Hand-over note: walk-behind battery floor scrubber

A contract cleaner who looks after warehouses and supermarkets wants a machine that washes and dries a hard floor in one pass. His staff now sweep first, and he wants splinters and other small litter picked up in the same pass. We expect to sell 600 a year at a middle price.

**Size.** His goods lifts and doors allow 1,800 mm length, 1,200 mm width and 1,300 mm height, and 450 kg with batteries and empty tanks.

**Work.**
- Scrub at least 600 mm wide, and collect water at least 100 mm beyond that on each side.
- Carry at least 100 litres of clean water and hold 100 litres of dirty water.
- Reach 4 km/h and work two hours on a charge.
- Keep scrubbing where the floor is 15 mm out of level.
- For transport, everything that touches the floor at work, except the wheels, rises at least 50 mm.

**Operator.** Hands sit 0.9 to 1.1 m high. Either handle, or the rear of the machine, takes a 300 N push. The travel control needs under 20 N and stops the machine when released. Reversing must not pin the operator against a wall. Emptying, litter removal and brush changes need no tools. The machine will brush against racking.

**Must fit.** He stocks 6 V, 275 Ah batteries, 260 x 180 x 290 mm over the posts, 31 kg each, changed from above. His chargers are 36 V with a two-pole 175 A connector. The machine must not drive while charging.

**Surroundings.** Indoors, 5 to 40 °C, always wet, with detergent. IEC 60335-2-72 applies.

**Maker.** A cleaning-machine firm with cutting, bending, welding, machining, coating and assembly. It has regular suppliers of plastic mouldings, castings, extrusions, rubber, wire parts, motors and electrical gear.

## Design

Positions are in millimetres from the floor under the drive axle; y runs to the rear.

**1. What the brief loads onto the machine**
- Six batteries in series give 36 V and weigh 6 x 31 = 186 kg.
- The motors, pump and valve add up to about 2,750 W, or 2,750 / 36 = 76 A. A 100 A breaker suits that. It can't protect the leads that run up to it, so a 150 A fuse clamps to the set's plus post. A short in those leads blows it; its rating is half as much again as the breaker's, so that an overload trips the breaker first.
- Down to 80% discharge, the run is 0.8 x 275 / 76 = 2.9 h. Capacity falls at this current, so two hours needs a test.

**2. Batteries behind the axle, clean water ahead of it**
The batteries stand about 0.33 m behind the drive axle, the full clean tank about 0.3 m ahead of it. With the deck raised, 186 x 0.33 = 61 kg·m balances 123 x 0.3 + 45 x 0.4 = 55 kg·m. Batteries at the front would tip the machine onto its nose.

Stacking both tanks over the batteries also loses. On about 0.38 m² of plan, 200 litres stand 0.53 m high above batteries that end at 0.46 m. That leaves 0.3 m for tank floors, vacuum motor and lids, while the room over the brushes stays empty.

So the solution tank forms the nose and the recovery tank arches over the batteries. Both hinge forward, by 78 and 56 degrees, to open the battery bay.

**3. Cylinders, because of the litter**
Two disc brushes would scrub the width but push splinters about. Two cylindrical brushes, 150 diameter and 680 long, throw litter into a box behind them. Each has a 750 W, 1,800 rpm motor and a ribbed belt on 50 and 85 mm pulleys: 1,800 x 50 / 85 = 1,060 rpm.

Five 95 degree jets stand 136 apart and 86 above the floor. Each fan is 2 x 86 x tan 47.5° = 188 wide, so the fans overlap ahead of the brushes.

**4. A deck that stays level and rests on its own weight**
A single swinging arm 250 long would tilt 3.4 degrees over a 15 mm floor error and put the two brushes, 160 apart, nearly 10 mm out of line. Four parallel links of 251 mm keep the deck level instead.

The actuator lifts the deck 56. Lowering takes 38 of its 50 mm stroke; the rod then runs on in a 32 mm slot. The deck, estimated at 45 kg, presses with its own weight and floats about 18 down and 29 up. A rod without a slot would fix the brush height and ignore floor and wear.

**5. A curved squeegee that gives way**
A straight blade lets water run off its ends in a turn. Two curved rubber blades lead it to a central outlet. The rear blade is 1,034 wide, 177 beyond the brushes on each side.

The squeegee swings 11 degrees each way and two springs centre it. Castors set the blade bend at 3 mm. Guide wheels reach 522 from the middle, the rubber tips 517 and the steel tips 512, so racking meets the wheels first. A rear blade 1,053 wide would stand 4 outside the wheels and rub on walls. Slots open to the rear let a snagged squeegee pull out of its yoke, wing screws and all.

**6. Suction without a separate duct**
The hollow fixed lid carries air from the float cage to the vacuum motor. Inlet and float stand on opposite sides of the tank, with the motor's well between them. Grooves in the tank's front, arch and back stiffen it against suction.

**7. Controls meant to stop on release**
A wire lever at each handle turns a cam against a switch, and a spring returns it. A belly bar at the rear has its own switch, which tells the controller to drive forward, away from the operator.

The batteries end in one two-pole socket. It takes either the machine's plug or the charger's, so driving while charging is impossible, and pulling the plug is the emergency stop.

The handles are hollow loops of 36 mm tube with 5 mm wall, moulded with the console and centred 1,008 high. With 300 N on one leg, 83 from the head, stress is 300 x 83 / 3,334 mm³ = 7.5 MPa. Rotationally moulded HDPE yields at about 18 MPa at 23 °C and about 13 at 40 °C.

**8. Making 600 a year**
- Tanks, lids, console and deck cover: rotationally moulded HDPE, 5 mm wall (cover 4). Tools are affordable at this volume and hollow shapes come in one piece. The process asks for round corners, room between facing walls, and crowns or flutes on large faces. Inserts that carry load or stand in wet walls sit in blind moulded bosses.
- Battery liner, belt guards and port cover: thermoformed, with 3 degrees of draft.
- Frame: S235, 4 mm sides and a 6 mm battery tray, laser cut, bent, MIG welded and powder coated.
- Deck and squeegee bodies: stainless 304, because they stand in detergent; laser cut, bent or rolled, TIG welded.
- Hubs, pulleys, bearing cups and lever bushes: turned. Shafts: hardened, ground stainless 420.
- Blades and foam gaskets: cut on steel-rule dies.
- Bought: transaxle with brake, motors, actuators, wheels, castors, brushes, bearings, belts, pump, valves, controller, connector, fuse, switches and fasteners.

**9. Order of assembly**
1. Weld and coat the frame; fit pump, solenoid valve and hinge leaves.
2. Pin on the deck cover; raise the finished deck from below and pin its links and actuator.
3. Bolt on transaxle, wheels and castors.
4. Fit the squeegee arm, its actuator and the squeegee.
5. Lay in the battery liner, screw on the fitted-out console, then lower in the batteries and clamp on their fuse.
6. Hinge on the recovery tank, then the solution tank; fit the lids.
7. Slide in the debris box.

**10. Check against the brief**

| Target | Verdict |
|---|---|
| 1,800 x 1,200 x 1,300 mm | Met: 1,629 x 1,045 x 1,160 |
| 450 kg | Met: about 400 kg |
| Scrub 600, collect 100 beyond | Met: 676 of tufts, and 177 beyond the brushes each side |
| Litter picked up and floor dried in one pass | To be tested with splinters on a wet floor |
| 100 litres each | Met by estimate: 123 clean, 120 dirty; fill to the float to be measured |
| 4 km/h | Met at rated speed: 80 rpm x π x 0.305 m = 4.6 km/h |
| Two hours | To be tested |
| Floor 15 mm out | **Missed on worn brushes**: new ones reach 18 down and 29 up, but once they have worn by more than 3, less than 15 is left downward. The deck actuator needs a longer stroke, to reach 15 down on worn brushes and still 15 up on new ones. The wear to allow has to be set, and how the slot keeps new brushes from being driven into a level floor over that stroke has to be worked out. The deck can't tilt sideways, so a floor that slopes across the machine is to be tested |
| 50 mm transport lift | Brushes met, 56. **Squeegee missed**: the middle rises about 72, the tips only about 37 with the squeegee centred, and the leading tip less when it is swung |
| Hands 0.9 to 1.1 m | Met: the straight part of each grip runs from about 940 to 1,077 |
| 300 N push | Handle section met, 7.5 MPa against about 13 at 40 °C; handle roots, console screws and rear to be tested |
| Lever under 20 N, stop on release | To be tested |
| No pinning in reverse | Belly bar fitted; to be tested |
| No tools | Met: capped drain hoses, lift-out litter box, hitch pins and wing screws |
| Racking | Guide wheels, rollers at the deck cover's front corners and release slots fitted; to be tested |
| Batteries, charger, no driving on charge | Met; the tipped tank overhangs the front batteries, so they are drawn back before they are lifted out |
| 5 to 40 °C, always wet, detergent | Deck and squeegee bodies are stainless; the paint on the squeegee's arm and front strap, the zinc on links and castors, the aluminium bearing cups, and the sealing of motors and controls, are to be tested over that range |
| IEC 60335-2-72 | To be tested |
| Middle price | Not costed |

**Trade-offs, and what must change**
- The squeegee tips lie only 270 behind the arm's pivot: 270 x sin 7.8° = 37. Reaching 50 needs a longer stroke, because the tips lie ahead of the lift pin and rise less than its 45. The squeegee actuator must lift that pin about 45 x 50 / 37 = 61. The arm needs more room under the battery tray, which it would strike, and the longer actuator more under the console, now only 8 above it; what a swung tip needs beyond that has to be worked out.
- The recovery tank holds slightly less than the solution tank; the float protects the motor if it fills first.
- Before the battery bay opens, the tanks must be drained and the suction hose pulled off.
- The balance over the axle is narrow with a full front tank; ramps need a trial. Two small wheels must be added under the nose, clear of the floor, to catch it there and while the batteries are out. How high they hang must suit the foot of a ramp. Only about 16 lies between the deck and the front of its cover, so their place and mounting have to be worked out too.

**Open points, not yet in the model that follows**
- Nose wheels: they hold up release, for safety.
- Longer strokes for both actuators, and room for the squeegee arm and its actuator: they hold it up too, since the brief's lift and floor targets hang on them.

design.py (build123d, millimetres) builds the pieces and their assembly, and ends with product, the parts list, where each made piece names the folder of its shop programs. Its other words: bodies: what moves as one, the first standing still; joins: how the copies of a body hold; joints: a tree, each at 0 in the pose drawn; stops: copies that meet at the end of a range; loops: pins that close a linkage; couples: gears, screws, belts and cables; followers: pushed along until they touch; rolls: how it runs on the floor; springs: their two ends; cables: drawn only; order: each copy with the way it comes from, and how far; show: about six seconds of the product at work; along: threaded on before the wire is fixed; slings: cloth or cord fast to two bodies; carries: the load of its use; yearly: how many are made in a year; spec: the ratings, loads, sizes and flows of such a product. Part 1 of 4:

FILE: design.py
"""Walk-behind floor scrubber, 36 V, with two cylindrical brushes. The origin is on the floor under the middle of the drive axle; the nose points to -y."""
from functools import cache
from math import acos, atan2, cos, degrees, hypot, radians, sin, sqrt, tan

from build123d import *

SIDES = (1, -1)
CUT = Mode.SUBTRACT
UP, DOWN = (Align.CENTER, Align.CENTER, Align.MIN), (Align.CENTER, Align.CENTER, Align.MAX)

# Rotational mouldings. Side views are (y, z), plans (x, y); a third number rounds the corner
WALL, COVER_WALL = 5, 4
EDGE_R, RIM_R, LID_R, ROOT_R, ROUTER_R = 10, 11, 8, 4, 12  # round edges, so that the powder fills them
FLUTE_R, FLUTE_DEPTH, FLUTE_TIP = 20, 6, 70
FRAME_X, FRAME_TOP, FRAME_FRONT, FRAME_REAR = 285, 450, -575, 618

# Solution tank
SEAM_Y, SEAM_GAP, BODY_X, SHOULDER_R = -32, 4, 343, 50
BAND_LOW, BAND_HIGH, NOSE_Y, NOSE_X, CHIN_IN, BOW = 530, 572, -612, 316, 20, 54
NOSE = [(-630, 520), (NOSE_Y, BAND_HIGH), (-553, 690), (-415, 815), (-250, 900), (-55, 967), (40, 990)]
SWEEP_FRONT = [(-520, 440), (-420, 510), (-250, 568), (-30, 622), (40, 636)]  # lower edge of the swept ledge
UPPER_SIDE = (298, 925)  # x, z where the shoulder starts at the seam
TANK_NOTCH, FINGER_X, FINGER_AT = [(-135, 440), (-108, 512)], 62, (-178, 919)
SHIELD_X, SHIELD_LONG, SHIELD_DEPTH, SHIELD_AT, SHIELD_TILT = 250, 585, 16, (-75, 985), 28

# Recovery tank
BACK = [(-110, 950), (-35, 970), (130, 1010), (330, 1042), (590, 1068), (660, 1072)]
SWEEP_REAR = [(-90, 605), (-30, 622), (200, 690), (430, 785), (590, 868), (650, 905)]
TANK_REAR, BACK_CROWN, BACK_R = 590, 12, 42
REAR_SIDE, REAR_UPPER_X, REAR_FOOT_X = (326, 680), 292, 306
TROUGH_X, SEAT_Z, SEAT_KNEE, SEAT_TILT = 236, 1010, 300, 12.5  # the seat of both lids
NICHE_Y, NICHE_W, NICHE_X, NICHE_TOP, PORT_Z, PORT_D = 188, 176, 292, 590, 518, 76
BROW = (95, 52, 28)  # half length, radius, how deep its axis lies in the wall
VAC_WELL, VAC_SLOT, VAC_LEDGE, VAC_FAN, VAC_END, VAC_FLOOR = 116, 70, 20, 930, 850, 810  # the motor's fan housing lies on the ledge, and its cooling end hangs clear of the floor
BATTERY_ROOM = (240, 80, 700, 590)  # half width, front, rear and top: an arch over the posts, open behind
RIB_X, RIB_W, RIB_HIGH, RIB_ENDS = 140, 30, 35, (500, 930)  # grooves that stiffen the front, the arch and the back against the suction
DRAIN_AT, SUMP_R = (-309, 40), 40  # a bulge carries the drain outside the frame
FRONT_FLANK = (NOSE_X, NOSE_Y + 40, BAND_HIGH), (BODY_X - 2, SEAM_Y, BAND_HIGH), (UPPER_SIDE[0], SEAM_Y, UPPER_SIDE[1])
REAR_FLANK = [(x, y + SEAM_GAP / 2, z) for x, y, z in FRONT_FLANK[1:]] + [(REAR_UPPER_X, TANK_REAR, UPPER_SIDE[1])]

# Lids
LID_FRONT, LID_REAR, LID_X, LID_FRONT_X, LID_CROWN, SEAL = -142, 290, 232, 220, 42, 3
LID_TOP = [(-190, 925), (-140, 950), (70, 1040), (292, 1100), (400, 1119)]
TONGUE_X, TONGUE_R, TONGUE_GAP = 103, 36, 4
LID_PIVOT, LID_ROD, LID_ROD_END, ROD_GROOVE = (346, 1084), 8, TONGUE_X + 22, (7, 0.95, TONGUE_X + 2.5)  # for a DIN 6799 clip of size 7
TOP_FRONT, NOTCH_Y, TOP_CROWN = 298, 386, 56
TOP = [(250, 1095), (330, 1113), (430, 1133), (590, 1149), (650, 1151)]
CAP_AT, CAP_TILT, CAP_D, CAP_BORE, CAP_PCD = (-30, 492, 1133), 6, 154, 112, 138
CUP, CUP_D, CUP_FLOOR = (150, 482), 82, 1065
WELLS, WELL_D, WELL_FLOOR = [(s * 184, y) for y in (374, 552) for s in SIDES] + [(92, 426)], 32, 1040

# Console
CONSOLE_Y, SKIRT_IN, SKIRT_X, SKIRT_TAPER, SKIRT_LEAN = 600, FRAME_X, 366, 0.08, 0.02
HEAD_X, HEAD_TOP, ARCH_R = 122, 1152, 178
CONSOLE_FOOT, POCKET_TOP = 380, 470  # where it sits over the frame
AIRWAY = (672, 850, 1058)  # back, floor and roof of the channel across the head, for the vacuum motor's cooling air and its muffler
DASH_TOP, DASH_LOW, BELLY_LOW, PANEL_LOW = (760, HEAD_TOP), (916, 1062), (916, 900), (698, 477)
SKIRT = [(655, 180, 70), (45, 180), (45, 357), (503, 357, 12), (512, 400, 14), (CONSOLE_Y, 400, 8)]
WING, WING_TILT = (291, 932), 22
INSET = (307, 668, 416, 468)  # x of its floor, and the floor's back, foot and top; it is open to the front, and its sides slope
SKIRT_FLUTES, SKIRT_FLUTE_Z = (140, 628), (317, 250)
GRIP_D, GRIP_X, GRIP_LONG, GRIP_BEND, GRIP_AT, GRIP_TILT = 36, 205, 236, 40, (820, 1008), 28

# Deck cover
COVER_Y, COVER_X, COVER_R, COVER_REAR, COVER_EDGE = -655, 417, 135, -165, 8
COVER_LOW, COVER_TOP, COVER_ARM, COVER_INSET, COVER_CREASE, COVER_STEP = 80, 390, 330, 5, (130, 215), (-440, -285)
COVER_BRIM = 26  # the rim's chamfer and shelf run out toward the front by this much
RIM_STEP, RIM_DISH = [(-20, 342), (12, 374), (22, 375), (28, 385), (44, 395)], [(40, 394), (56, 383), (80, 383)]  # (inset, z) outside and inside the rim's bead
COVER_SHELF, COVER_ROOM = 26, (382.5, -600)
COVER_FLUTE, COVER_FLUTE_Z = (500, 4), (316, 180)  # shallow enough to leave the mould
LABEL = (268, 60, 249, 1.5)  # width, height, centre and depth of the recess
ROLLER, ROLLER_D, ROLLER_W, ROLLER_Z = (379, -637), 100, 34, 80

# Frame and running gear
PLATE, TRAY_T, PAD, PAD_HOLES = 4, 6, (100, 85, 10), (80, 60)  # pads for castor plates with holes 80 x 60
INSIDE, RAIL_Z, FRONT_LOW, FRONT_RETURN = FRAME_X - PLATE, FRAME_TOP - 10, 345, -520
TRAY_Y, TRAY_Z, TRAY_LIP, WHEEL_ROOM = 44, 165, -25, 172
WHEEL_D, WHEEL_W, WHEEL_X, RIM_D, HUB_X, STUD_PCD = 305, 74, 310, 165, 293, 80
AXLE_Z, AXLE_PAD = WHEEL_D / 2, (170, 240)
CASTOR = dict(d=125, wide=42, high=TRAY_Z - PAD[2], trail=38, head=64)
CASTOR_AT = (187, 456)
HINGE_L, HINGE_W, HINGE_Z, HINGE_Y = 380, 60, FRAME_TOP - 5, (FRAME_FRONT - 10, SEAM_Y - 4)
TANK_SCREWS, RAIL_SCREWS = [(x, 34) for x in (-165, -90, 90, 165)], [(x, 48) for x in (-130, -30, 30, 130)]  # from the hinge pin
TANK_OPEN, LANYARD_X, LANYARD_Z, LANYARD_ARM = (78, 56), -268, 415, (209, 280)
TAB, TAB_Y, TAB_Z, HITCH_X, REST = (56, 52), -222, COVER_ARM + 1.5, 320, (240, 22)  # they carry the deck cover
CLIP_Y, CLIP_Z = (-344, 360), 415  # on the left side, for the hose of a wand
BATTERY, BATTERY_Y, POST, LINER = (260, 180, 270), (TRAY_Y + FRAME_REAR) / 2, (85, 20), (535, 556, 40, 2.5)  # BCI size GC2H
SKIRT_BOLTS, WALL_BOLTS = [(240, 310), (480, 310)], [(200, 425), (-200, 425)]
LOOM_X, LOOM_Z, LOOM_LOW, LOOM_D, LIFTER_LEAD, MAINS_AT = (258, -258), 425, 395, 30, (60, 655), (30, 520)  # cable ways
PUMP_AT, SOLENOID_AT, FOOT_PITCH, VALVE_AT = (-170, 345), (170, 345), 100, (-170, -480)
EMPTY_AT, EMPTY_TURN, EMPTY_WAY = (-258, -470), 50, (-474, -412, 394)  # the solution tank's drain, and its notch in the right side
DRAIN_HOSE, EMPTY_HOSE, DRAIN_CLIP_AT, EMPTY_CLIP_AT = (38, 44, 48), (25, 30, 36), (440, 950), (-70, 800)  # bore, hose and cuff; where they hang on the tanks' right side

# Scrub deck and its lift
DECK_Y, DECK_RISE, DECK_X, DECK_TOP, DECK_LOW, DECK_T, DECK_FRONT, DECK_BACK = -400, 56, 342, 160, 22, 3, 163, 236  # it stands raised; heights are those at which new brushes touch the floor
BRUSH_D, BRUSH_L, BRUSH_Y, CORE_BORE, DOG_X = 150, 680, 80, 52, 312
BRUSH_Z, END_X = BRUSH_D / 2, DECK_X + PLATE
MOTOR_D, MOTOR_L, MOTOR_Z, MOTOR_PCD, MOTOR_SHAFT = 120, 238, 222, 80, 16
BEARING, CUP_SIZES, CUP_PCD, KEY, KEY_DEPTH = (15, 35, 15.9), (68, 4, 44, 19, 30, 34.98), 56, (5, 16), 3
BEARING_Z, CIRCLIP = -1, (37, 1.6)  # the bearing's outer face in its cup, and the groove for a DIN 472 circlip of size 35
HUB, DOG_D = (CORE_BORE - 0.4, DOG_X - 18, 30, 19), 8  # diameter, tip and length of the head; diameter of the neck
PULLEY_X, PULLEY_W, PULLEY_BOSS, PULLEY_D, BOSS_D, LAND = END_X + BEARING_Z, 16, 8.5, (50, 85), 28, (4, 1)  # the land, wider than the bore and high, bears on the inner ring alone
RIBS, RIB_PITCH, RIB_DEPTH, RIB_ROOT, RIB_ANGLE = 6, 2.34, 2, 0.5, 40  # ISO 9982 section PJ
GROOVES = [PULLEY_BOSS + PULLEY_W / 2 + (k - (RIBS - 1) / 2) * RIB_PITCH for k in range(RIBS)]
KEY_X, SHAFT_END = PULLEY_X + 5, PULLEY_X + PULLEY_BOSS + PULLEY_W
DRIVE_SEAT, IDLE_SEAT = (PULLEY_X - BEARING[2], SHAFT_END - 0.5), (PULLEY_X + PLATE - BEARING[2], PULLEY_X + PLATE - 0.5)
BELT_C, BELT_TILT = hypot(BRUSH_Y, MOTOR_Z - BRUSH_Z), degrees(atan2(BRUSH_Y, MOTOR_Z - BRUSH_Z))
GUARD_R, STANDOFF, GUARD_T, GUARD_SCREWS = 52, 30, 2, (56, 102)
IDLE_SCREWS, BAR, BAR_X, BAR_Z, JETS, BAR_INLET = [(68, 171), (140, 171)], (20, 3), 290, 102, [-272, -136, 0, 136, 272], (200, 40)  # the jets' fans overlap on the floor ahead of the brushes
BOX_Y, BOX_T, BOX_X, BOX_LIP, BOX_TOP = (176, 231), 1.5, DECK_X + 1, 14, (62, 75, 104)  # tops of the debris box's front, back and ends
SHELF_Z, BOX_LIFT, BOX_DRAINS = DECK_LOW + DECK_T, 4, [(x, 212) for x in range(-320, 321, 40)]  # the box lies on a shelf; lifted off its catch, it slides out to either side
BEAM, BEAM_Y = (40, 20, 3), 105
CHEEK_X, CHEEK_T, LINK_T, LINK_W, SHAFT_D, BUSH = 52, 6, 8, 36, 12, (18, 12, 24, 3)
BUSH_X = CHEEK_X + CHEEK_T + 0.4
CLIP_X, CLIP_GROOVE, SHAFT_PLAY, SPACER = BUSH_X + BUSH[1] + 0.4, (9, 1.15, 5), 0.05, (16, 1.5, 14.5, CHEEK_X - 0.5)
FRAME_PIVOTS, LUG_Z, RAM_PIVOT = [(-150, 250), (-150, 330)], (220, 300), (-225, 412)
RAM_STROKE, RAM_TOUCH, RAM_SLOT = 50, 38, 32  # past RAM_TOUCH the deck rests on its brushes by its own weight; at full stroke it floats in the rod's slot, 18 down and 29 up
DECK_PIVOTS = [(DECK_Y, z + DECK_RISE) for z in LUG_Z]
LINK_L, RAM_L = (hypot(a[0] - DECK_Y, a[1] - DECK_PIVOTS[0][1]) for a in (FRAME_PIVOTS[0], RAM_PIVOT))

# Squeegee
FRONT_ARC, REAR_ARC = (107, 710), (232, 635)  # centre y, and the radius at which each blade lies on its wall; the walls meet at the tips
FRONT_SPAN, REAR_SPAN, FRONT_STRAP_SPAN, REAR_BLADE_SPAN = 44, 53, 37, 54  # the rear blade ends inside the guide wheels
FRONT_SCREWS, REAR_SCREWS, NOTCHES = (-34, -17, 0, 17, 34), (-50, -25, 0, 25, 50), (-30, -18, -6, 6, 18, 30)
SQ_TOP, SQ_T, SQ_LOW, SQ_SCREW_Z, BLADE_T, STRAP_T, STRAP_Z = 90, 4, 35, 66, 4, 2, (46, 86)
OUTLET_Y, OUTLET = 840, (38, 1.5, 55)  # for 38 mm vacuum hose
SQ_CASTOR, BLADE_BEND = dict(d=60, wide=24, high=80, trail=26, head=42), 3  # at work it sinks by this onto its castors; their stems screw in and out, and nuts lock them
SQ_CASTOR_AT, GUIDE_AT, GUIDE_D, GUIDE_RISE, OUTRIGGER_T = (370, 570), (485, 600), 75, 10, 10  # the guide wheels stand outside and ahead of the steel tips
OUTRIGGER = [(343, 566, 16), (374, 543, 16), (440, 628, 12), (476, 577, 12), (506, 597, 10), (500, 622, 10), (434, 692, 8)]
ARM_PIVOT, ARM_X, ARM_Z, ARM_END, ARM_LIFT = (335, 108), 63.5, 84, 694, 8
SWIVEL_Y, YOKE_X, YOKE_T, YOKE_SCREW, SPRING_X, SPRING_Z, CENTRING_SPRING = 590, 38, 6, (70, 837), 42, SQ_TOP + 16, (15, 2.2, 75)
SPRING_Y = SWIVEL_Y + 3 - CENTRING_SPRING[2], SWIVEL_Y + 3  # the hooks go round the far sides of the posts
ARM_POST_Y = SPRING_Y[0] + 3
LIFTER_Y, LIFTER_PIN_Z, LIFTER_UP, LIFTER_DOWN, LIFT_PIN = 660, 175, 45, 15, (11.4, 58)  # below its drawn place the pin lets the squeegee float
LIFTER_SCREWS = [(x, z) for x in (-40, 40) for z in (250, 340)]

# Lids and console fittings
FILL, MOUTH = (110, -428, -372), (170, -265, -50)  # half width, and from where to where on the seat
FLOAT_AT, INLET_AT, INLET_TURN, PIPE_D, FILTER_D = (172, 462), (-205, 965), 40, 36, 44  # M36 x 2 for float cage, inlet and drain; the motor's well stands between inlet and float
RING_T, PORT_SCREWS, SLEEVE_D, WASHER_T = 6, [(-52, -34), (52, -34)], 8, 1.6
PORT_COVER, PORT_RECESS = (156, 122, 57.4, 2.5), ([(-54, 18, 2), (-44, 18, 2), (-18, 42, 2), (-44, 42, 2), (-54, 30, 2)], 4)
TRIM = 0.1  # what trimming leaves on a formed rim
GUARD_H, PORT_SLEEVE = STANDOFF + GUARD_T - TRIM, TRIM + PORT_COVER[2] - PORT_COVER[3]
ROLLER_SCREWS, BRACKET_T, GASKET = [(324, -622), (368, -582)], 6, 2
VAC_CAN, VAC_RING, VAC_RING_Z, HORN, MUFFLER = 100, 12, 890, (44, VAC_FAN + 36, 92), (60, 140, 180)  # horn: diameter, height and reach; muffler: diameter, reach and length
FOAM = 1.5  # foam seals are cut this many times as thick as their gaps
G_D, G_PITCH = 21, 1.814  # G1/2 pipe thread of the solution tank's outlets
SMALL_BOSS, LARGE_BOSS, BOSS_T, BOSS_IN, NIPPLE = (G_D, 28, 36), (PIPE_D, 46, 58), 6, 9, 14  # spin-welded: thread, spigot and flange
FLOAT_SEAT, FLOAT_LOW, FLOAT_D = 900, 790, 50
PANEL, DASH, PANEL_T, PANEL_LAP = (440, 228), (216, 136), 2, 16
DIAL_HOLE, SKIRT_DRAIN, VAC_CLIP_AT = 36, (312, 400), (258, 60)
DIALS, GAUGE, SWITCH_AT, SWITCH_PLATE, LAMP_PLATE, LAMP_D = [(-62, -18), (62, -18), (0, 24)], (0, -28), (662, 1108), 60, (58, 72), 8
CONTROLLER_AT, CONTROLLER, BREAKER_AT, PLUG_AT, PLUG_LEADS = (70, 0), (170, 120, 50), (-100, 50), (-100, -40), (-172, 0)
BREAKER_SIZES, PLUG_SIZES, POLES, EARS = (74, 48, 36), (55, 25, 55, 30, 40), (-13, 13), (26, 38)  # the plug's last two: how far it goes in and stands out; EARS: from the middle to the screws of each
WIRE, LEVER_AXIS, LEVER_GRIP, LEVER_ENDS, LEVER_TAB, LEVER_T, LEVER_BUSH = 8, (141, 48), (GRIP_X + 8, 35), (-108, 56), 88, 3, 12
CAM_T, CAM_ARM, CAM_BACK, PLUNGER_SPRING, BUSH_SIZES, LEVER_R = 12, 26, 12, (10, 0.8, 15), (16, 10.08, WIRE + 0.5), 2 * WIRE
CAM_Y = -LEVER_TAB + LEVER_T + LEVER_BUSH + CAM_T / 2
LEVER_REACH = hypot(LEVER_GRIP[0] - LEVER_AXIS[0], LEVER_GRIP[1] - LEVER_AXIS[1])
LEVER_PATH = [(0, CAM_Y + CAM_T), (0, LEVER_ENDS[0]), (LEVER_REACH, LEVER_ENDS[0]), (LEVER_REACH, LEVER_ENDS[1]), (0, LEVER_ENDS[1]), (0, LEVER_TAB + LEVER_BUSH + 5)]
BELLY, BELLY_Z, BELLY_PINS, BELLY_TRAVEL = (200, 56, 20), 992, 70, 5


# ---- Sketches and tools that several pieces share
def outline(corners, inset=0):
    """A face through corners (u, v) or (u, v, radius), drawn in by inset."""
    wire = Wire.make_polygon([c[:2] for c in corners])
    face = Face(wire) if Face(wire).normal_at().Z > 0 else Face(Wire.make_polygon([c[:2] for c in corners[::-1]]))
    for u, v, radius in (c for c in corners if len(c) == 3):
        face = face.fillet_2d(radius, [face.vertices().sort_by_distance((u, v, 0))[0]])
    return Face(face.outer_wire().offset_2d(-inset)) if inset else face


def under(points, inset):
    """The face below a smooth line through points, drawn in by inset."""
    line = Edge.make_spline(points)
    line = Edge.make_spline([line @ (k / 12) + (line % (k / 12)).rotate(Axis.Z, -90) * inset for k in range(13)])
    a, b = line @ 0, line @ 1
    return Face(Wire([line, *Wire.make_polygon([b, (b.X, 0), (a.X, 0), a], close=False).edges()]))


def across(face, x0, x1):
    """A side view (y, z), run from x0 to x1."""
    return Solid.extrude(Plane.YZ.offset(x0) * face, (x1 - x0, 0, 0))


def bowed(face, back=0, drop=0):
    """A side view run across the machine on a bow: 400 from the middle it lies further back, or lower."""
    return Solid.make_loft([Pos(400 * k, back * k * k, -drop * k * k) * (Plane.YZ * face.outer_wire()) for k in (-1, 0, 1)])


def flank(p, q, r, w):
    """The plane through three points of the +x side, facing out and set in by w."""
    normal = (Vector(q) - Vector(p)).cross(Vector(r) - Vector(p))
    return Plane(p, z_dir=normal * (1 if normal.X > 0 else -1)).offset(-w)


def beyond(plane):
    """All that lies outside a flank, on both sides of the machine."""
    block = Solid.make_box(4000, 4000, 500, plane.shift_origin(plane.from_local_coords((-2000, -2000))))
    return both(block)


def both(shape):
    return [shape, shape.mirror(Plane.YZ)]


def mirrored(half):
    return half + [(-c[0], *c[1:]) for c in half[::-1]]


def sharp(part):
    """The edges where faces meet at more than 52 degrees."""
    normals = {}
    for face in part.faces():
        for edge in face.edges():
            normals.setdefault(edge, []).append(face.normal_at(edge @ 0.5))
    return ShapeList(edge for edge, n in normals.items() if len(n) == 2 and n[0].get_angle(n[1]) > 52)


def pocket(face, z0, z1, w, plane=Plane.XY):
    """The tool for a moulded pocket, grown by w, with round corners."""
    with BuildPart() as tool:
        extrude(plane.offset(z0 - w) * (Face(face.outer_wire().offset_2d(w)) if w else face), z1 - z0 + 2 * w, dir=plane.z_dir)
        fillet(sharp(tool.part), ROOT_R + w)
    return tool.part


def beside(line, t):
    """The corners of a line that runs t to the left of another."""
    points = [Vector(p) for p in line]
    normals = [(b - a).normalized().rotate(Axis.Z, 90) for a, b in zip(points, points[1:])]
    return [p + (m + n) * (t / (1 + m.dot(n))) for p, m, n in zip(points, normals[:1] + normals, normals + normals[-1:])]


def disc(d, at=(0, 0)):
    return Face(Wire.make_circle(d / 2, Plane((*at, 0))))


def box(u0, u1, v0, v1, radius=0):
    return outline([(u, v, radius) if radius else (u, v) for u, v in ((u0, v0), (u1, v0), (u1, v1), (u0, v1))])


def centred(wide, high, radius=4):
    return box(-wide / 2, wide / 2, -high / 2, high / 2, radius)


def flute(length, w, taper=FLUTE_TIP):
    """The tool for a long groove with tapering ends, about x; its axis stands FLUTE_R - FLUTE_DEPTH off the face."""
    end, r = length / 2 - taper, FLUTE_R + w
    tip = (end + 1.4 * taper, r - 2 * FLUTE_DEPTH)
    with BuildPart() as tool:
        with BuildSketch():
            with BuildLine():
                Line((-end, r), (end, r))
                for s in SIDES:
                    TangentArc((s * end, r), (s * tip[0], tip[1]), tangent=(s, 0))
                Polyline(tip, (tip[0], 0), (-tip[0], 0), (-tip[0], tip[1]))
            make_face()
        revolve(axis=Axis.X)
    return tool.part


def tilted(y, z, angle, x=0):
    return Plane((x, y, z), (1, 0, 0), (0, -sin(radians(angle)), cos(radians(angle))))


def seat_z(y):
    return SEAT_Z - (SEAT_KNEE - y) * tan(radians(SEAT_TILT))

SEAT, CAP, GRIP = tilted(SEAT_KNEE, SEAT_Z, SEAT_TILT), tilted(*CAP_AT[1:], CAP_TILT, CAP_AT[0]), tilted(*GRIP_AT, 90 + GRIP_TILT)
SEAT_LINE = [(-300, seat_z(-300)), (SEAT_KNEE, SEAT_Z, 200), (700, SEAT_Z), (700, 1300), (-300, 1300)]


# ---- Outer forms of the mouldings; with w, the room inside a wall of w
def ledge(sweep, slope, w):
    """What lies under the swept ledge of both sides; it falls outward by slope."""
    face = (Pos(0, -20 * slope - w * sqrt(1.15 + slope ** 2)) * under(sweep, 0) & box(-900, TANK_REAR + 1 - w, 0, 1200)).face()
    face = face.fillet_2d(18 - w, [face.vertices().sort_by(Axis.Y)[-1]])
    return both(Solid.extrude(Plane.YZ.offset(BODY_X + 20) * face, (-90, 0, 90 * slope)))

def nose_plan(inset, z):
    """The solution tank seen from above."""
    with BuildSketch(Plane.XY.offset(z)) as plan:
        with BuildLine():
            x, y, rear = NOSE_X - inset, NOSE_Y + inset, (BODY_X - inset, SEAM_Y - SEAM_GAP / 2)
            corner = y + BOW * (x / 400) ** 2
            ThreePointArc((-x, corner), (0, y), (x, corner))
            Polyline((x, corner), (rear[0], rear[1] + 40), (-rear[0], rear[1] + 40), (-x, corner))
        make_face()
        fillet(plan.vertices().sort_by(Axis.Y)[:2], SHOULDER_R - inset)
    return plan.sketch.face()


@cache
def solution_form(w=0):
    rear, shield = SEAM_Y - SEAM_GAP / 2, tilted(*SHIELD_AT, SHIELD_TILT)
    with BuildPart() as dome:
        add(bowed(under(NOSE, w), back=BOW))
        add(across(box(-700, rear - w - 0.4, 400, 1100), -390, 390), mode=Mode.INTERSECT)
        add(beyond(flank(*FRONT_FLANK, w)), mode=CUT)
        fillet([e for e in sharp(dome.part) if e.length > 650 and (e @ 0.5).Z > BAND_HIGH], SHOULDER_R - w)
        cone = Solid.make_loft([shield.offset(k) * Wire([Edge.make_ellipse(SHIELD_LONG + k + 1.41 * w, SHIELD_X + k + 1.41 * w).rotate(Axis.Z, 90)]) for k in (-110, 70)])
        add(cone - bowed(under(NOSE, w + SHIELD_DEPTH), back=BOW), mode=CUT)
        extrude(Plane(SEAT.origin, (1, 0, 0), -SEAT.y_dir) * outline(mirrored([(LID_FRONT_X + 3, 0), (LID_FRONT_X + 103, 100)]), -w), 700, dir=-SEAT.y_dir, mode=CUT)
        fillet([e for e in sharp(dome.part) if (e @ 0.5).Y > rear - w - 1 and (e @ 0.5).Z > 420], EDGE_R - w)
    with BuildPart() as tank:
        add(Solid.make_loft([nose_plan(d, z).outer_wire() for d, z in ((CHIN_IN + 0.8 * w, FRAME_TOP + w), (w, BAND_LOW), (w, 1100))], ruled=True))
        add(across(outline([(-700, 300), (TANK_NOTCH[0][0], 300), TANK_NOTCH[0], (*TANK_NOTCH[1], 20), (rear, TANK_NOTCH[1][1]), (rear, 1200), (-700, 1200)], w), -380, 380), mode=Mode.INTERSECT)
        fillet([e for e in sharp(tank.part) if (e @ 0.5).Z < 1090], EDGE_R - w)
        add(dome.part.fuse(*ledge(SWEEP_FRONT, 2.6, w)), mode=Mode.INTERSECT)
        add(Pos(0, *FINGER_AT) * flute(2 * FINGER_X, w, 22), mode=CUT)
    return tank.part


def well_plan(out, rear):
    """The vacuum motor's well and its slot to the rear, about the motor's axis."""
    r, x = VAC_WELL / 2 + out, VAC_SLOT / 2 + out
    y = r * tan(radians(22.5))
    return outline(mirrored([(r, -r, r - 8), (r, y, 30), (x, y + r - x, 20), (x, rear, 8)]))


def rib_sides(x):
    """Side views of the groove in the recovery tank's front, and of the one over its arch; the outer ones run on up its back."""
    roof, back = BATTERY_ROOM[3] + RIB_HIGH, TANK_REAR - RIB_HIGH
    rise = [(back, roof, 20), (back, RIB_ENDS[1], 20), (700, RIB_ENDS[1])] if x else [(700, roof)]
    return box(-100, SEAM_Y + RIB_HIGH, RIB_ENDS[0], 1200, 20), outline([(700, 500), (BATTERY_ROOM[1] + 30, 500), (BATTERY_ROOM[1] + 30, roof, 20), *rise])


@cache
def recovery_form(w=0):
    front = SEAM_Y + SEAM_GAP / 2
    crease, rear_crease = (BODY_X, front, BAND_LOW), (REAR_SIDE[0], TANK_REAR, REAR_SIDE[1])
    with BuildPart() as dome:
        add(bowed(under(BACK, w), drop=BACK_CROWN))
        add(across(box(front + w + 0.4, TANK_REAR - w - 0.4, 400, 1200), -390, 390), mode=Mode.INTERSECT)
        add(beyond(flank(*REAR_FLANK, w)), mode=CUT)
        fillet([e for e in sharp(dome.part) if abs((e @ 0.5).X) > 200 and (e @ 0.5).Z > 950], BACK_R - w)
        with BuildPart(mode=Mode.PRIVATE) as trough:
            add(across(outline(SEAT_LINE, -w), -TROUGH_X - w, TROUGH_X + w))
            fillet([e for e in sharp(trough.part) if abs((e @ 0.5).X) > 200 and (e @ 0.5).Z < 1040], ROOT_R + w)
        add(trough.part, mode=CUT)
        fillet([e for e in sharp(dome.part) if (e @ 0.5).Z > 420], RIM_R - w)
    with BuildPart() as tank:
        add(across(box(front + w, TANK_REAR - w, FRAME_TOP + w, 1200), -390, 390))
        add(beyond(flank(crease, rear_crease, (BODY_X, front, 900), w)), mode=CUT)
        add(beyond(flank(crease, rear_crease, (REAR_FOOT_X, TANK_REAR, FRAME_TOP), w)), mode=CUT)
        with BuildPart(mode=Mode.PRIVATE) as room:
            add(pocket(box(-BATTERY_ROOM[0], BATTERY_ROOM[0], *BATTERY_ROOM[1:3], 40), 300, BATTERY_ROOM[3], w))
            add(pocket(box(NICHE_X, 400, NICHE_Y - NICHE_W / 2, NICHE_Y + NICHE_W / 2, 8), 300, NICHE_TOP, w))
        add(room.part, mode=CUT)
        fillet([e for e in sharp(tank.part) if (e @ 0.5).Z < 1190], EDGE_R - w)
        add(dome.part.fuse(*ledge(SWEEP_REAR, 1.3, w)), mode=Mode.INTERSECT)
        with BuildPart(mode=Mode.PRIVATE) as brow:
            with BuildSketch(Plane.XY.offset(NICHE_TOP)):
                with Locations((BODY_X - BROW[2], NICHE_Y)):
                    Ellipse(BROW[1] - w, BROW[0] - w)
                    Rectangle(100, 300, align=(Align.MIN, Align.CENTER), mode=Mode.INTERSECT)
            revolve(axis=Axis((BODY_X - BROW[2], 0, NICHE_TOP), (0, -1, 0)), revolution_arc=120)
            split(bisect_by=Plane.XY.offset(NICHE_TOP + w))
            fillet(brow.faces().sort_by(Axis.Z)[0].edges().sort_by(SortBy.LENGTH)[-1], LID_R - w)
        add(brow.part)
        add(Pos(*DRAIN_AT) * turned([(0, FRAME_TOP + w), (2 * (SUMP_R - w), FRAME_TOP + w, EDGE_R - w), (2 * (SUMP_R - w), NICHE_TOP + 50 - w, SUMP_R - 2 - w), (0, NICHE_TOP + 50 - w)]))
        add([pocket(Pos(*CAP_AT[:2]) * well_plan(out, 200), z, 1200, w) for out, z in ((0, VAC_FLOOR), (VAC_LEDGE, VAC_FAN))], mode=CUT)
        add([pocket(side, x - RIB_W / 2, x + RIB_W / 2, w, Plane.YZ) for x in (-RIB_X, 0, RIB_X) for side in rib_sides(x)], mode=CUT)
        fillet([e for e in sharp(tank.part) if abs((e @ 0.5).X) < 200], LID_R - w)
    return tank.part


@cache
def lid_form(w=0):
    plan = [(LID_FRONT_X, LID_FRONT), (LID_X, LID_REAR), (TONGUE_X, LID_REAR, ROOT_R), (TONGUE_X, 450)]
    y, z = LID_PIVOT
    side = [(-300, seat_z(-300) + SEAL), (y + TONGUE_R, seat_z(y + TONGUE_R) + SEAL, 40), (y + TONGUE_R, z + 4, 34), (y + TONGUE_R - 100, z + 104), (-300, 1200)]
    with BuildPart() as lid:
        extrude(outline(mirrored(plan), w), 1300, dir=(0, 0, 1))
        add(bowed(under(LID_TOP, w), drop=LID_CROWN), mode=Mode.INTERSECT)
        add(across(outline(side, w), -300, 300), mode=Mode.INTERSECT)
        fillet(sharp(lid.part), LID_R - w)
        add(Pos(0, LID_FRONT - FLUTE_R + FLUTE_DEPTH, seat_z(LID_FRONT) + 8) * flute(2 * FINGER_X, w, 22), mode=CUT)
    return lid.part


@cache
def top_form(w=0):
    plan = [(TONGUE_X + TONGUE_GAP, NOTCH_Y, 8), (TONGUE_X + TONGUE_GAP, TOP_FRONT), (LID_X, TOP_FRONT), (LID_X, CONSOLE_Y - 4)]
    with BuildPart() as top:
        extrude(Plane.XY.offset(SEAT_Z + SEAL + w) * outline(mirrored(plan), w), 200, dir=(0, 0, 1))
        add(bowed(under(TOP, w), drop=TOP_CROWN), mode=Mode.INTERSECT)
        add([pocket(disc(WELL_D, at), WELL_FLOOR, 1200, w) for at in WELLS], mode=CUT)
        add(pocket(disc(CUP_D, CUP), CUP_FLOOR, 1200, w), mode=CUT)
        add(Solid.make_cone(CAP_D / 2 + 0.41 * w, CAP_D / 2 + 0.41 * w + 50, 50, CAP.offset(-w)), mode=CUT)
        fillet(sharp(top.part), LID_R - w)
    return top.part


def skirt_x(y, z):
    return SKIRT_X - SKIRT_TAPER * y + SKIRT_LEAN * (z - FRAME_TOP)


@cache
def console_form(w=0):
    side = (outline([*SKIRT, (CONSOLE_Y, HEAD_TOP), (*DASH_TOP, 60), (*DASH_LOW, 40), (*BELLY_LOW, 60), (*PANEL_LOW, 200)]) - disc(2 * ARCH_R, (0, WHEEL_D / 2))).face()
    wing = Plane((0, CONSOLE_Y, WING[1]), (1, 0, 0), (0, -cos(radians(WING_TILT)), sin(radians(WING_TILT))))
    with BuildPart() as console:
        add(across(Face(side.outer_wire().offset_2d(-w)) if w else side, -400, 400))
        add(beyond(flank(*[(skirt_x(y, z), y, z) for y, z in ((0, 0), (900, 0), (0, 900))], w)), mode=CUT)
        add(both(Solid.extrude(wing.offset(300) * outline([(HEAD_X, -112, 12), (WING[0], 0, 12), (WING[0] + 90, -105), (WING[0] + 90, 600), (HEAD_X, 600)], -w), -800 * wing.z_dir)), mode=CUT)
        add(pocket(outline([(-100, 100), (800, 100), (800, CONSOLE_FOOT), (FRAME_REAR, CONSOLE_FOOT, 16), (FRAME_REAR, POCKET_TOP, 6), (-100, POCKET_TOP)]), -SKIRT_IN, SKIRT_IN, w, Plane.YZ), mode=CUT)
        add(pocket(box(500, *AIRWAY, 20), -HEAD_X - 20, HEAD_X + 20, w, Plane.YZ), mode=CUT)
        fillet(sharp(console.part), RIM_R - w)
        x, back, foot, top = INSET
        slopes = Solid.make_loft([(Plane.YZ.offset(x - w + k) * box(CONSOLE_Y - 10, back + k + 0.41 * w, foot - k - 0.41 * w, top + k + 0.41 * w)).outer_wire() for k in (w - 8, 20 + w)])
        add(both(slopes - Solid.extrude(outline([(0, CONSOLE_Y - 0.3), (x, CONSOLE_Y - 0.3, RIM_R), (x, 900), (0, 900)], w), (0, 0, 600))), mode=CUT)
        for z in SKIRT_FLUTE_Z:
            y = sum(SKIRT_FLUTES) / 2
            add(both(Pos(skirt_x(y, z) + FLUTE_R - FLUTE_DEPTH, y, z) * Rot(Z=90 + degrees(SKIRT_TAPER)) * flute(SKIRT_FLUTES[1] - SKIRT_FLUTES[0], w)), mode=CUT)
        with BuildPart(mode=Mode.PRIVATE) as grip:
            with BuildLine(GRIP) as path:
                FilletPolyline((HEAD_X - 12, GRIP_LONG / 2), (GRIP_X, GRIP_LONG / 2), (GRIP_X, -GRIP_LONG / 2), (HEAD_X - 12, -GRIP_LONG / 2), radius=GRIP_BEND)
            with BuildSketch(Plane(path.line @ 0, z_dir=(1, 0, 0))):
                Circle(GRIP_D / 2 - w)
            sweep(path=path.line)
            for s in SIDES:
                add(Solid.make_cone(GRIP_D / 2 + 5 - 0.3 * w, GRIP_D / 2 - 3 - 0.3 * w, 8, Plane(GRIP.from_local_coords((HEAD_X - 1 - w, s * GRIP_LONG / 2)), z_dir=(1, 0, 0))))
        add(both(grip.part))
    return console.part


def cover_plan(inset, ahead=0):
    return outline(mirrored([(COVER_X - 14, COVER_Y - ahead, COVER_R), (COVER_X, -430, 900), (COVER_X - 20, -70, 85)]), inset)


def rim(profile):
    return Solid.make_loft([Pos(Z=p.Y) * cover_plan(p.X, COVER_BRIM).outer_wire() for p in profile], ruled=True)


@cache
def cover_form(w=0):
    low, high = COVER_CREASE
    side = [(-700, COVER_LOW), (COVER_REAR - 165, COVER_LOW, 200), (COVER_REAR - 75, 112, 20), (COVER_REAR - 68, 168, 20), (COVER_REAR, 176, 20), (COVER_REAR, COVER_ARM, 30),
            (COVER_STEP[1], COVER_ARM, 60), (COVER_STEP[0], COVER_TOP, 60), (-700, COVER_TOP)]
    roof = [(-700, 0), (0, 0), (0, COVER_ARM - COVER_SHELF), (COVER_STEP[1], COVER_ARM - COVER_SHELF, 60), (COVER_STEP[0], COVER_TOP - COVER_SHELF, 60), (-700, COVER_TOP - COVER_SHELF)]
    with BuildPart() as room:
        extrude(outline(mirrored([(COVER_ROOM[0], COVER_ROOM[1], 90), (COVER_ROOM[0], -262, 100), (COVER_ROOM[0] - 30, -90)]), -w), 500, dir=(0, 0, 1))
        add(across(outline(roof, -w), -500, 500), mode=Mode.INTERSECT)
        fillet([e for e in sharp(room.part) if (e @ 0.5).Z > 260 and (e @ 0.5).Y < -100], ROOT_R + w)
    with BuildPart() as cover:
        extrude(cover_plan(w), 500, dir=(0, 0, 1))
        add(across(outline([(-700, low), (COVER_Y + 100, low, 1500), (-80, high), (-80, 600), (-700, 600)], w), -500, 500), mode=Mode.INTERSECT)
        fillet([e for e in sharp(cover.part) if (e @ 0.5).Z < high + 20 and (e @ 0.5).Y < -100], 18 - w)
        extrude(cover_plan(COVER_INSET + w), 300, dir=(0, 0, 1))
        add(across(outline(side, w), -500, 500), mode=Mode.INTERSECT)
        add(room.part, mode=CUT)
        extrude(outline([(s * (FRAME_X + 4), y, 18) for s, y in ((1, FRAME_FRONT - 4), (1, 0), (-1, 0), (-1, FRAME_FRONT - 4))], -w), 500, dir=(0, 0, 1), mode=CUT)
        add(both(pocket(box(ROLLER[0] - 68, 500, -750, ROLLER[1] + 72, 10), 0, ROLLER_Z + ROLLER_W + 7, w)), mode=CUT)
        fillet(sharp(cover.part), COVER_EDGE - w)
        add(rim(beside([(RIM_STEP[0][0], 0), *RIM_STEP], -w)), mode=Mode.INTERSECT)
        add(rim(beside(RIM_DISH, -w)[:2]), mode=CUT)
        chamfer_top, chamfer_low = (COVER_X - 42, COVER_STEP[1] + 15, COVER_ARM), (COVER_X - 12, COVER_STEP[1] + 25, COVER_ARM - 34)
        add(both(beyond(flank(chamfer_top, chamfer_low, (COVER_X - 60, COVER_REAR, COVER_ARM), w))[0] & beyond(flank(chamfer_top, chamfer_low, (COVER_X, COVER_STEP[1] - 45, COVER_ARM), w))[0]), mode=CUT)
        for z in COVER_FLUTE_Z:
            add(Pos(0, COVER_Y - FLUTE_R + COVER_FLUTE[1], z) * flute(COVER_FLUTE[0], w), mode=CUT)
        label = Plane((0, COVER_Y + w + LABEL[3], LABEL[2]), (1, 0, 0), (0, -1, 0))
        add(Solid.make_loft([label.offset(k) * Wire.make_rect(LABEL[0] + 2 * k + 0.82 * w, LABEL[1] + 2 * k + 0.82 * w) for k in (0, 4)]), mode=CUT)
    return cover.part


# ---- Places
def at(point, way=(0, 0, 1)):
    """Where a screw sits: its head stands toward way."""
    return Plane(point, z_dir=way).location


def between(a, b):
    """A plane on the console's rear outline, halfway from a to b (y, z), facing out; its y points up."""
    return Plane((0, (a[0] + b[0]) / 2, (a[1] + b[1]) / 2), (-1, 0, 0), (0, a[1] - b[1], b[0] - a[0]))


def on(plane, spots, lift=0):
    return [plane.location * Pos(*spot, lift) for spot in spots]


def on_right(points, y, z):
    """A place on a tank's right flank; its y points up."""
    left = flank(*points, 0)
    x, n = left.intersect(Axis((0, y, z), (1, 0, 0))).X, left.z_dir
    return Plane((-x, y, z), (-n.Y, -n.X, 0), (-n.X, n.Y, n.Z)).location


def grid(wide, high):
    return [(s * wide / 2, t * high / 2) for s in SIDES for t in SIDES]


def ring(pcd, count, start=0):
    return [(pcd / 2 * cos(radians(start + 360 * k / count)), pcd / 2 * sin(radians(start + 360 * k / count))) for k in range(count)]


def on_arc(arc, out, angles, z=SQ_SCREW_Z, way=1):
    """Places round a squeegee wall, out from its blade face."""
    return [Pos(0, arc[0], z) * Rot(Z=a) * at((0, arc[1] + out, 0), (0, way, 0)) for a in angles]


ALONG_X, FLIP = Rot(Y=90), Rot(X=180)
DECK = Pos(0, DECK_Y, DECK_RISE)
ENDS = [DECK * Rot(Z=a) for a in (0, 180)]  # the deck is the same from both ends
DRIVES, IDLES, MOTORS = ([end * Pos(0, y, z) * ALONG_X for end in ENDS] for y, z in ((-BRUSH_Y, BRUSH_Z), (BRUSH_Y, BRUSH_Z), (0, MOTOR_Z)))
BELTS = [drive * Rot(Z=180 - BELT_TILT) for drive in DRIVES]  # x runs from brush to motor
SEATS = [*(drive * Pos(Z=END_X) for drive in DRIVES), *(idle * Pos(Z=END_X + PLATE) for idle in IDLES[::-1])]
LINK_TILT, RAM_TILT = (degrees(atan2(a[1] - DECK_PIVOTS[0][1], a[0] - DECK_Y)) for a in (FRAME_PIVOTS[0], RAM_PIVOT))
RAM = Pos(0, *RAM_PIVOT) * Rot(X=90 + RAM_TILT)
PIVOTS = [*FRAME_PIVOTS, *DECK_PIVOTS, ARM_PIVOT]
WHEELS = [Pos(Z=AXLE_Z) * Rot(Y=90 * s) for s in SIDES]
CASTORS = [Pos(s * CASTOR_AT[0], CASTOR_AT[1], CASTOR["high"]) for s in SIDES]
SQ_CASTORS = [Pos(s * SQ_CASTOR_AT[0], SQ_CASTOR_AT[1], SQ_CASTOR["high"] + BLADE_BEND) for s in SIDES]
AXLE_PADS = [Plane((s * AXLE_PAD[0], TRAY_Y - PAD[2], AXLE_PAD[1]), (1, 0, 0), (0, 1, 0)).location for s in SIDES]
ROLLERS = [at((s * ROLLER[0], ROLLER[1], ROLLER_Z + ROLLER_W + 1), (0, 0, -1)) for s in SIDES]
GUIDES = [Pos(s * GUIDE_AT[0], GUIDE_AT[1], SQ_TOP + OUTRIGGER_T + 4) for s in SIDES]
BATTERIES = [Pos(s * (BATTERY[0] + 0.5) / 2, BATTERY_Y + s * k * (BATTERY[1] + 0.5), TRAY_Z + TRAY_T + LINER[3]) for s in SIDES for k in (1, 0, -1)]

REAR_FACE, DASH_FACE = between([(a + 2 * b) / 3 for a, b in zip(PANEL_LOW, BELLY_LOW)], PANEL_LOW), between(DASH_TOP, DASH_LOW)
LAMP_FACE = between((CONSOLE_Y, HEAD_TOP), (DASH_TOP[0] - 35, HEAD_TOP))

REAR_SEAT, DASH_SEAT, LAMP_SEAT = (face.offset(GASKET) for face in (REAR_FACE, DASH_FACE, LAMP_FACE))  # the plates lie on gaskets
SWITCH_FACES = [Plane((s * HEAD_X, *SWITCH_AT), (0, s, 0), (s, 0, 0)) for s in SIDES]
BELLY_FACE = Plane((0, DASH_LOW[0], BELLY_Z), (-1, 0, 0), (0, 1, 0))
PORT_FACE = Plane((NICHE_X, NICHE_Y, PORT_Z), (0, 1, 0), (1, 0, 0))
LEVERS = [GRIP.location * Pos(s * LEVER_AXIS[0], 0, LEVER_AXIS[1]) for s in SIDES]
PANEL_SCREWS, DASH_SCREWS = grid(*(v - PANEL_LAP for v in PANEL)), grid(*(v - PANEL_LAP for v in DASH))
SWITCH_SCREWS, LAMP_SCREWS, LAMPS = grid(SWITCH_PLATE - 14, SWITCH_PLATE - 14), grid(*(v - 14 for v in LAMP_PLATE)), [(0, -9), (0, 9)]
BRACKET_SCREWS = [(y, z) for y in (-30, 60) for z in (22, 66)]
CONTROLLER_SCREWS = [(CONTROLLER_AT[0] + u, CONTROLLER_AT[1] + v) for u, v in grid(CONTROLLER[0] - 20, CONTROLLER[1] - 20)]
UNIT_SCREWS = [(u + s * ear, v) for (u, v), ear in zip((BREAKER_AT, PLUG_AT), EARS) for s in SIDES]
FEET = [(x, z + s * FOOT_PITCH / 2) for x, z in (PUMP_AT, SOLENOID_AT) for s in SIDES]
HINGE_INSERTS = [[at((x, hinge + y, FRAME_TOP), (0, 0, -1)) for x, y in TANK_SCREWS] + [at((LANYARD_X, hinge + arm, FRAME_TOP), (0, 0, -1))] for hinge, arm in zip(HINGE_Y, LANYARD_ARM)]
TOP_INSERTS, PORT_INSERTS = [Pos(*well, SEAT_Z) for well in WELLS], on(PORT_FACE, PORT_SCREWS)
CONSOLE_INSERTS = [at((s * SKIRT_IN, y, z), (-s, 0, 0)) for s in SIDES for y, z in SKIRT_BOLTS] + [at((x, FRAME_REAR, z), (0, -1, 0)) for x, z in WALL_BOLTS]
BELLY_INSERTS = on(BELLY_FACE, [(s * BELLY_PINS, 0) for s in SIDES])
PLUNGERS = [GRIP.location * at((s * (HEAD_X + LEVER_T), CAM_Y, LEVER_AXIS[1] - CAM_ARM), (s, 0, 0)) for s in SIDES] + [BELLY_FACE.location]
SELECTORS = on(DASH_SEAT, DIALS, PANEL_T) + [face.location * Pos(Z=PANEL_T) for face in SWITCH_FACES]
ROLLER_BOLTS = [at((s * x, y, ROLLER_Z + ROLLER_W + 7), (0, 0, -1)) for s in SIDES for x, y in ROLLER_SCREWS]
BRACKET_BOLTS = [GRIP.location * at((s * HEAD_X, y, z), (s, 0, 0)) for s in SIDES for y, z in BRACKET_SCREWS]
SEALED_BOLTS = on(REAR_FACE, PANEL_SCREWS) + on(DASH_FACE, DASH_SCREWS) + on(LAMP_FACE, LAMP_SCREWS)
SWITCH_BOLTS = [p for face in SWITCH_FACES for p in on(face, SWITCH_SCREWS)]
PANEL_INSERTS, PANEL_OPENING = SEALED_BOLTS + SWITCH_BOLTS + BRACKET_BOLTS, centred(*(v - 3 * PANEL_LAP for v in PANEL), ROUTER_R)
VALVE, EMPTY, DRAIN = (Pos(*spot, FRAME_TOP) * Rot(Y=180) for spot in (VALVE_AT, EMPTY_AT, DRAIN_AT))
INLET = Pos(INLET_AT[0], TANK_REAR, INLET_AT[1]) * Rot(X=-90)
CAGE, MAINS = at((*FLOAT_AT, SEAT_Z + SEAL), (0, 0, -1)), [at((s * MAINS_AT[0], CONSOLE_Y, MAINS_AT[1]), (0, -1, 0)) for s in SIDES]
RING_INSERTS = on(CAP, ring(CAP_PCD, 6))
EMPTY_CLIP, DRAIN_CLIP, VAC_CLIP = on_right(FRONT_FLANK, *EMPTY_CLIP_AT), on_right(REAR_FLANK, *DRAIN_CLIP_AT), *on(REAR_FACE, [VAC_CLIP_AT])

# Of each moulding: the holes (place, diameter, depth) and openings (plane, outline, depth) that are cut afterwards,
# and the seats of its inserts. These are pins in the mould, round which the wall grows as a blind boss
M6_INSERT, M5_INSERT, THROUGH = (9, 15), (7.5, 12), WALL + 2
CUTS = {
    "solution": ([(p, SMALL_BOSS[1], THROUGH) for p in (VALVE, EMPTY)], [(SEAT, box(-FILL[0], FILL[0], *FILL[1:], ROUTER_R), THROUGH)], {M6_INSERT: HINGE_INSERTS[0], M5_INSERT: [EMPTY_CLIP]}),
    "recovery": ([(p, LARGE_BOSS[1], THROUGH) for p in (DRAIN, INLET)] + [(PORT_FACE.location, PORT_D, THROUGH), (Pos(*FLOAT_AT, SEAT_Z), 66, THROUGH)],
                 [(SEAT, box(-MOUTH[0], MOUTH[0], *MOUTH[1:], 30), THROUGH)], {M6_INSERT: HINGE_INSERTS[1] + TOP_INSERTS + PORT_INSERTS, M5_INSERT: [DRAIN_CLIP]}),
    "lid": ([(at((s * TONGUE_X, *LID_PIVOT), (s, 0, 0)), LID_ROD + 0.5, THROUGH) for s in SIDES], [], {}),
    "top": ([(Pos(*well, WELL_FLOOR), SLEEVE_D + 0.5, WELL_FLOOR - SEAT_Z) for well in WELLS] + [(CAGE, LARGE_BOSS[1], THROUGH), (at((*CAP_AT[:2], SEAT_Z + SEAL), (0, 0, -1)), FILTER_D, THROUGH)]
            + [(at((x, *LID_PIVOT), (way, 0, 0)), LID_ROD - 0.1, THROUGH) for x, way in ((-LID_X, -1), (-TONGUE_X - TONGUE_GAP, 1), (TONGUE_X + TONGUE_GAP, -1))], [(CAP, disc(CAP_BORE), THROUGH)], {M5_INSERT: RING_INSERTS}),
    "console": ([(p, DIAL_HOLE, THROUGH) for p in on(DASH_FACE, [*DIALS, GAUGE]) + [face.location for face in [*SWITCH_FACES, LAMP_FACE]]] + [(p * Pos(Z=-LEVER_T), 23, THROUGH) for p in PLUNGERS[:2]] + [(PLUNGERS[2], 12.5, THROUGH)]
                + [(at((x, FRAME_REAR, LOOM_Z), (0, -1, 0)), LOOM_D + 10, THROUGH) for x in LOOM_X] + [(p, LOOM_D, THROUGH) for p in MAINS] + [(at((*LIFTER_LEAD, CONSOLE_FOOT), (0, 0, -1)), 20, THROUGH)]
                + [(at((s * SKIRT_DRAIN[0], SKIRT_DRAIN[1], SKIRT[1][1]), (0, 0, -1)), 8, THROUGH) for s in SIDES]
                + [(p, M5_INSERT[0], THROUGH) for p in (*PANEL_INSERTS, VAC_CLIP)],  # its small inserts, which are dry and bear little, sit in drilled holes
                [(REAR_FACE, PANEL_OPENING, THROUGH)], {M6_INSERT: CONSOLE_INSERTS + BELLY_INSERTS}),
    "cover": ([(Pos(s * HITCH_X, TAB_Y, COVER_ARM), 13, COVER_SHELF + 2) for s in SIDES], [], {M6_INSERT: ROLLER_BOLTS}),
}


# ---- Moulded and formed pieces
def drill(places, d, depth=30):
    """Holes from each place inward, in the part that is being built."""
    add([place * Solid.make_cylinder(d / 2, depth + 1, Plane.XY.offset(-depth)) for place in places], mode=CUT)


def seated(form, seats, w=0):
    """A form with the round-ended seats of its inserts; with w, with the bosses round them."""
    def pin(d, deep):
        tip, wide, r = deep + d / 2 + w, d + 2 * w, d / 2 - 2.2
        root = [(wide, 0.2 - w, r), (wide + 2.2 * r, 0.2 - w), (wide + 2.2 * r, 1 - w)] if w else [(d, 1)]
        return turned([(0, -tip), (wide, -tip, wide / 2 - 0.2), *root, (0, root[-1][1])])
    with BuildPart() as body:
        add(form(w))
        for size, places in seats.items():
            add([place * pin(*size) for place in places], mode=CUT)
    return body.part


def moulding(form, cuts, wall=WALL):
    with BuildPart() as shell:
        add(seated(form, cuts[2]))
        add(seated(form, cuts[2], wall), mode=CUT)
        add([place * Solid.make_cylinder(d / 2, depth + 1, Plane.XY.offset(-depth)) for place, d, depth in cuts[0]], mode=CUT)
        for plane, face, depth in cuts[1]:
            extrude(plane.offset(1) * face, depth + 1, dir=-plane.z_dir, mode=CUT)
    return shell.part


def make_solution_tank():
    return moulding(solution_form, CUTS["solution"])


def make_recovery_tank():
    return moulding(recovery_form, CUTS["recovery"])


def make_lid():
    return moulding(lid_form, CUTS["lid"])


def make_fixed_lid():
    return moulding(top_form, CUTS["top"])


def make_console():
    return moulding(console_form, CUTS["console"])


def make_deck_cover():
    return moulding(cover_form, CUTS["cover"], COVER_WALL)


def hump(face, high, radius, inset, below=0, recess=None, draft=3):
    """A drafted, round-topped form over an outline that is given at its top; a recess is the outline of its floor, and its depth."""
    with BuildPart() as form:
        wire = face.outer_wire()
        add(Solid.make_loft([Pos(Z=z) * wire.offset_2d((high - z) * tan(radians(draft)) - inset + 0.01) for z in (-below, high - inset)]))
        fillet(form.edges().group_by(Axis.Z)[-1], radius - inset)
        if recess:
            floor, deep = recess
            add(Solid.make_loft([Pos(Z=high - deep - inset + k) * outline(floor, -k - 0.41 * inset - 0.01).outer_wire() for k in (0, deep + 1)]), mode=CUT)
    return form.part


# outline at the top, height, edge radius, wall
FORMS = {
    "liner": (box(-LINER[0] / 2, LINER[0] / 2, -LINER[1] / 2, LINER[1] / 2, 12), LINER[2], 6, LINER[3]),
    "guard": (box(-GUARD_R + 2, BELT_C + GUARD_R - 2, 2 - GUARD_R, GUARD_R - 2, GUARD_R - 4), GUARD_H, 6, GUARD_T),
    "port": (outline(mirrored([(PORT_COVER[0] / 2 - 3, 7 - PORT_COVER[1] / 2, 14), (PORT_COVER[0] / 2 - 3, 28, 20), (48, PORT_COVER[1] / 2, 20)])), PORT_COVER[2], 12, PORT_COVER[3]),
}


def formed(name, screws=(), d=0, recess=None):
    face, high, radius, wall = FORMS[name]
    with BuildPart() as shell:
        add(hump(face, high, radius, 0, 0, recess))
        add(hump(face, high, radius, wall, 1, recess), mode=CUT)
        if screws:
            drill([Pos(*spot, high) for spot in screws], d, 5)
    return shell.part


def make_battery_liner():
    return formed("liner")


def make_belt_guard():
    return formed("guard", [(u, 0) for u in GUARD_SCREWS], 4.5)


def make_port_cover():
    return formed("port", PORT_SCREWS, 7, PORT_RECESS)


# ---- Sheet and plate. Holes of 4, 5, 6, 8 and 10 are tapped, but for the reamed seats of the lever bushes
def plate(face, thick, holes=(), plane=Plane.XY):
    """A flat piece from an outline and holes (diameter, places)."""
    with BuildPart() as flat:
        with BuildSketch(plane):
            add(face)
            for d, spots in holes:
                with Locations(*spots):
                    Circle(d / 2, mode=CUT)
        extrude(amount=thick)
    return flat.part


def strip(line, t):
    """The section of a bent sheet: t thick to the left of line, with inside radii of 1.5 t."""
    p = [Vector(point) for point in line]
    radii = [((), ()), *(((2.5 * t,), (1.5 * t,))[::1 if (b - a).cross(c - b).Z > 0 else -1] for a, b, c in zip(p, p[1:], p[2:])), ((), ())]
    near, far = ([(q.X, q.Y, *r[k]) for q, r in zip(side, radii)] for k, side in enumerate((p, beside(line, t))))
    return outline(near + far[::-1])
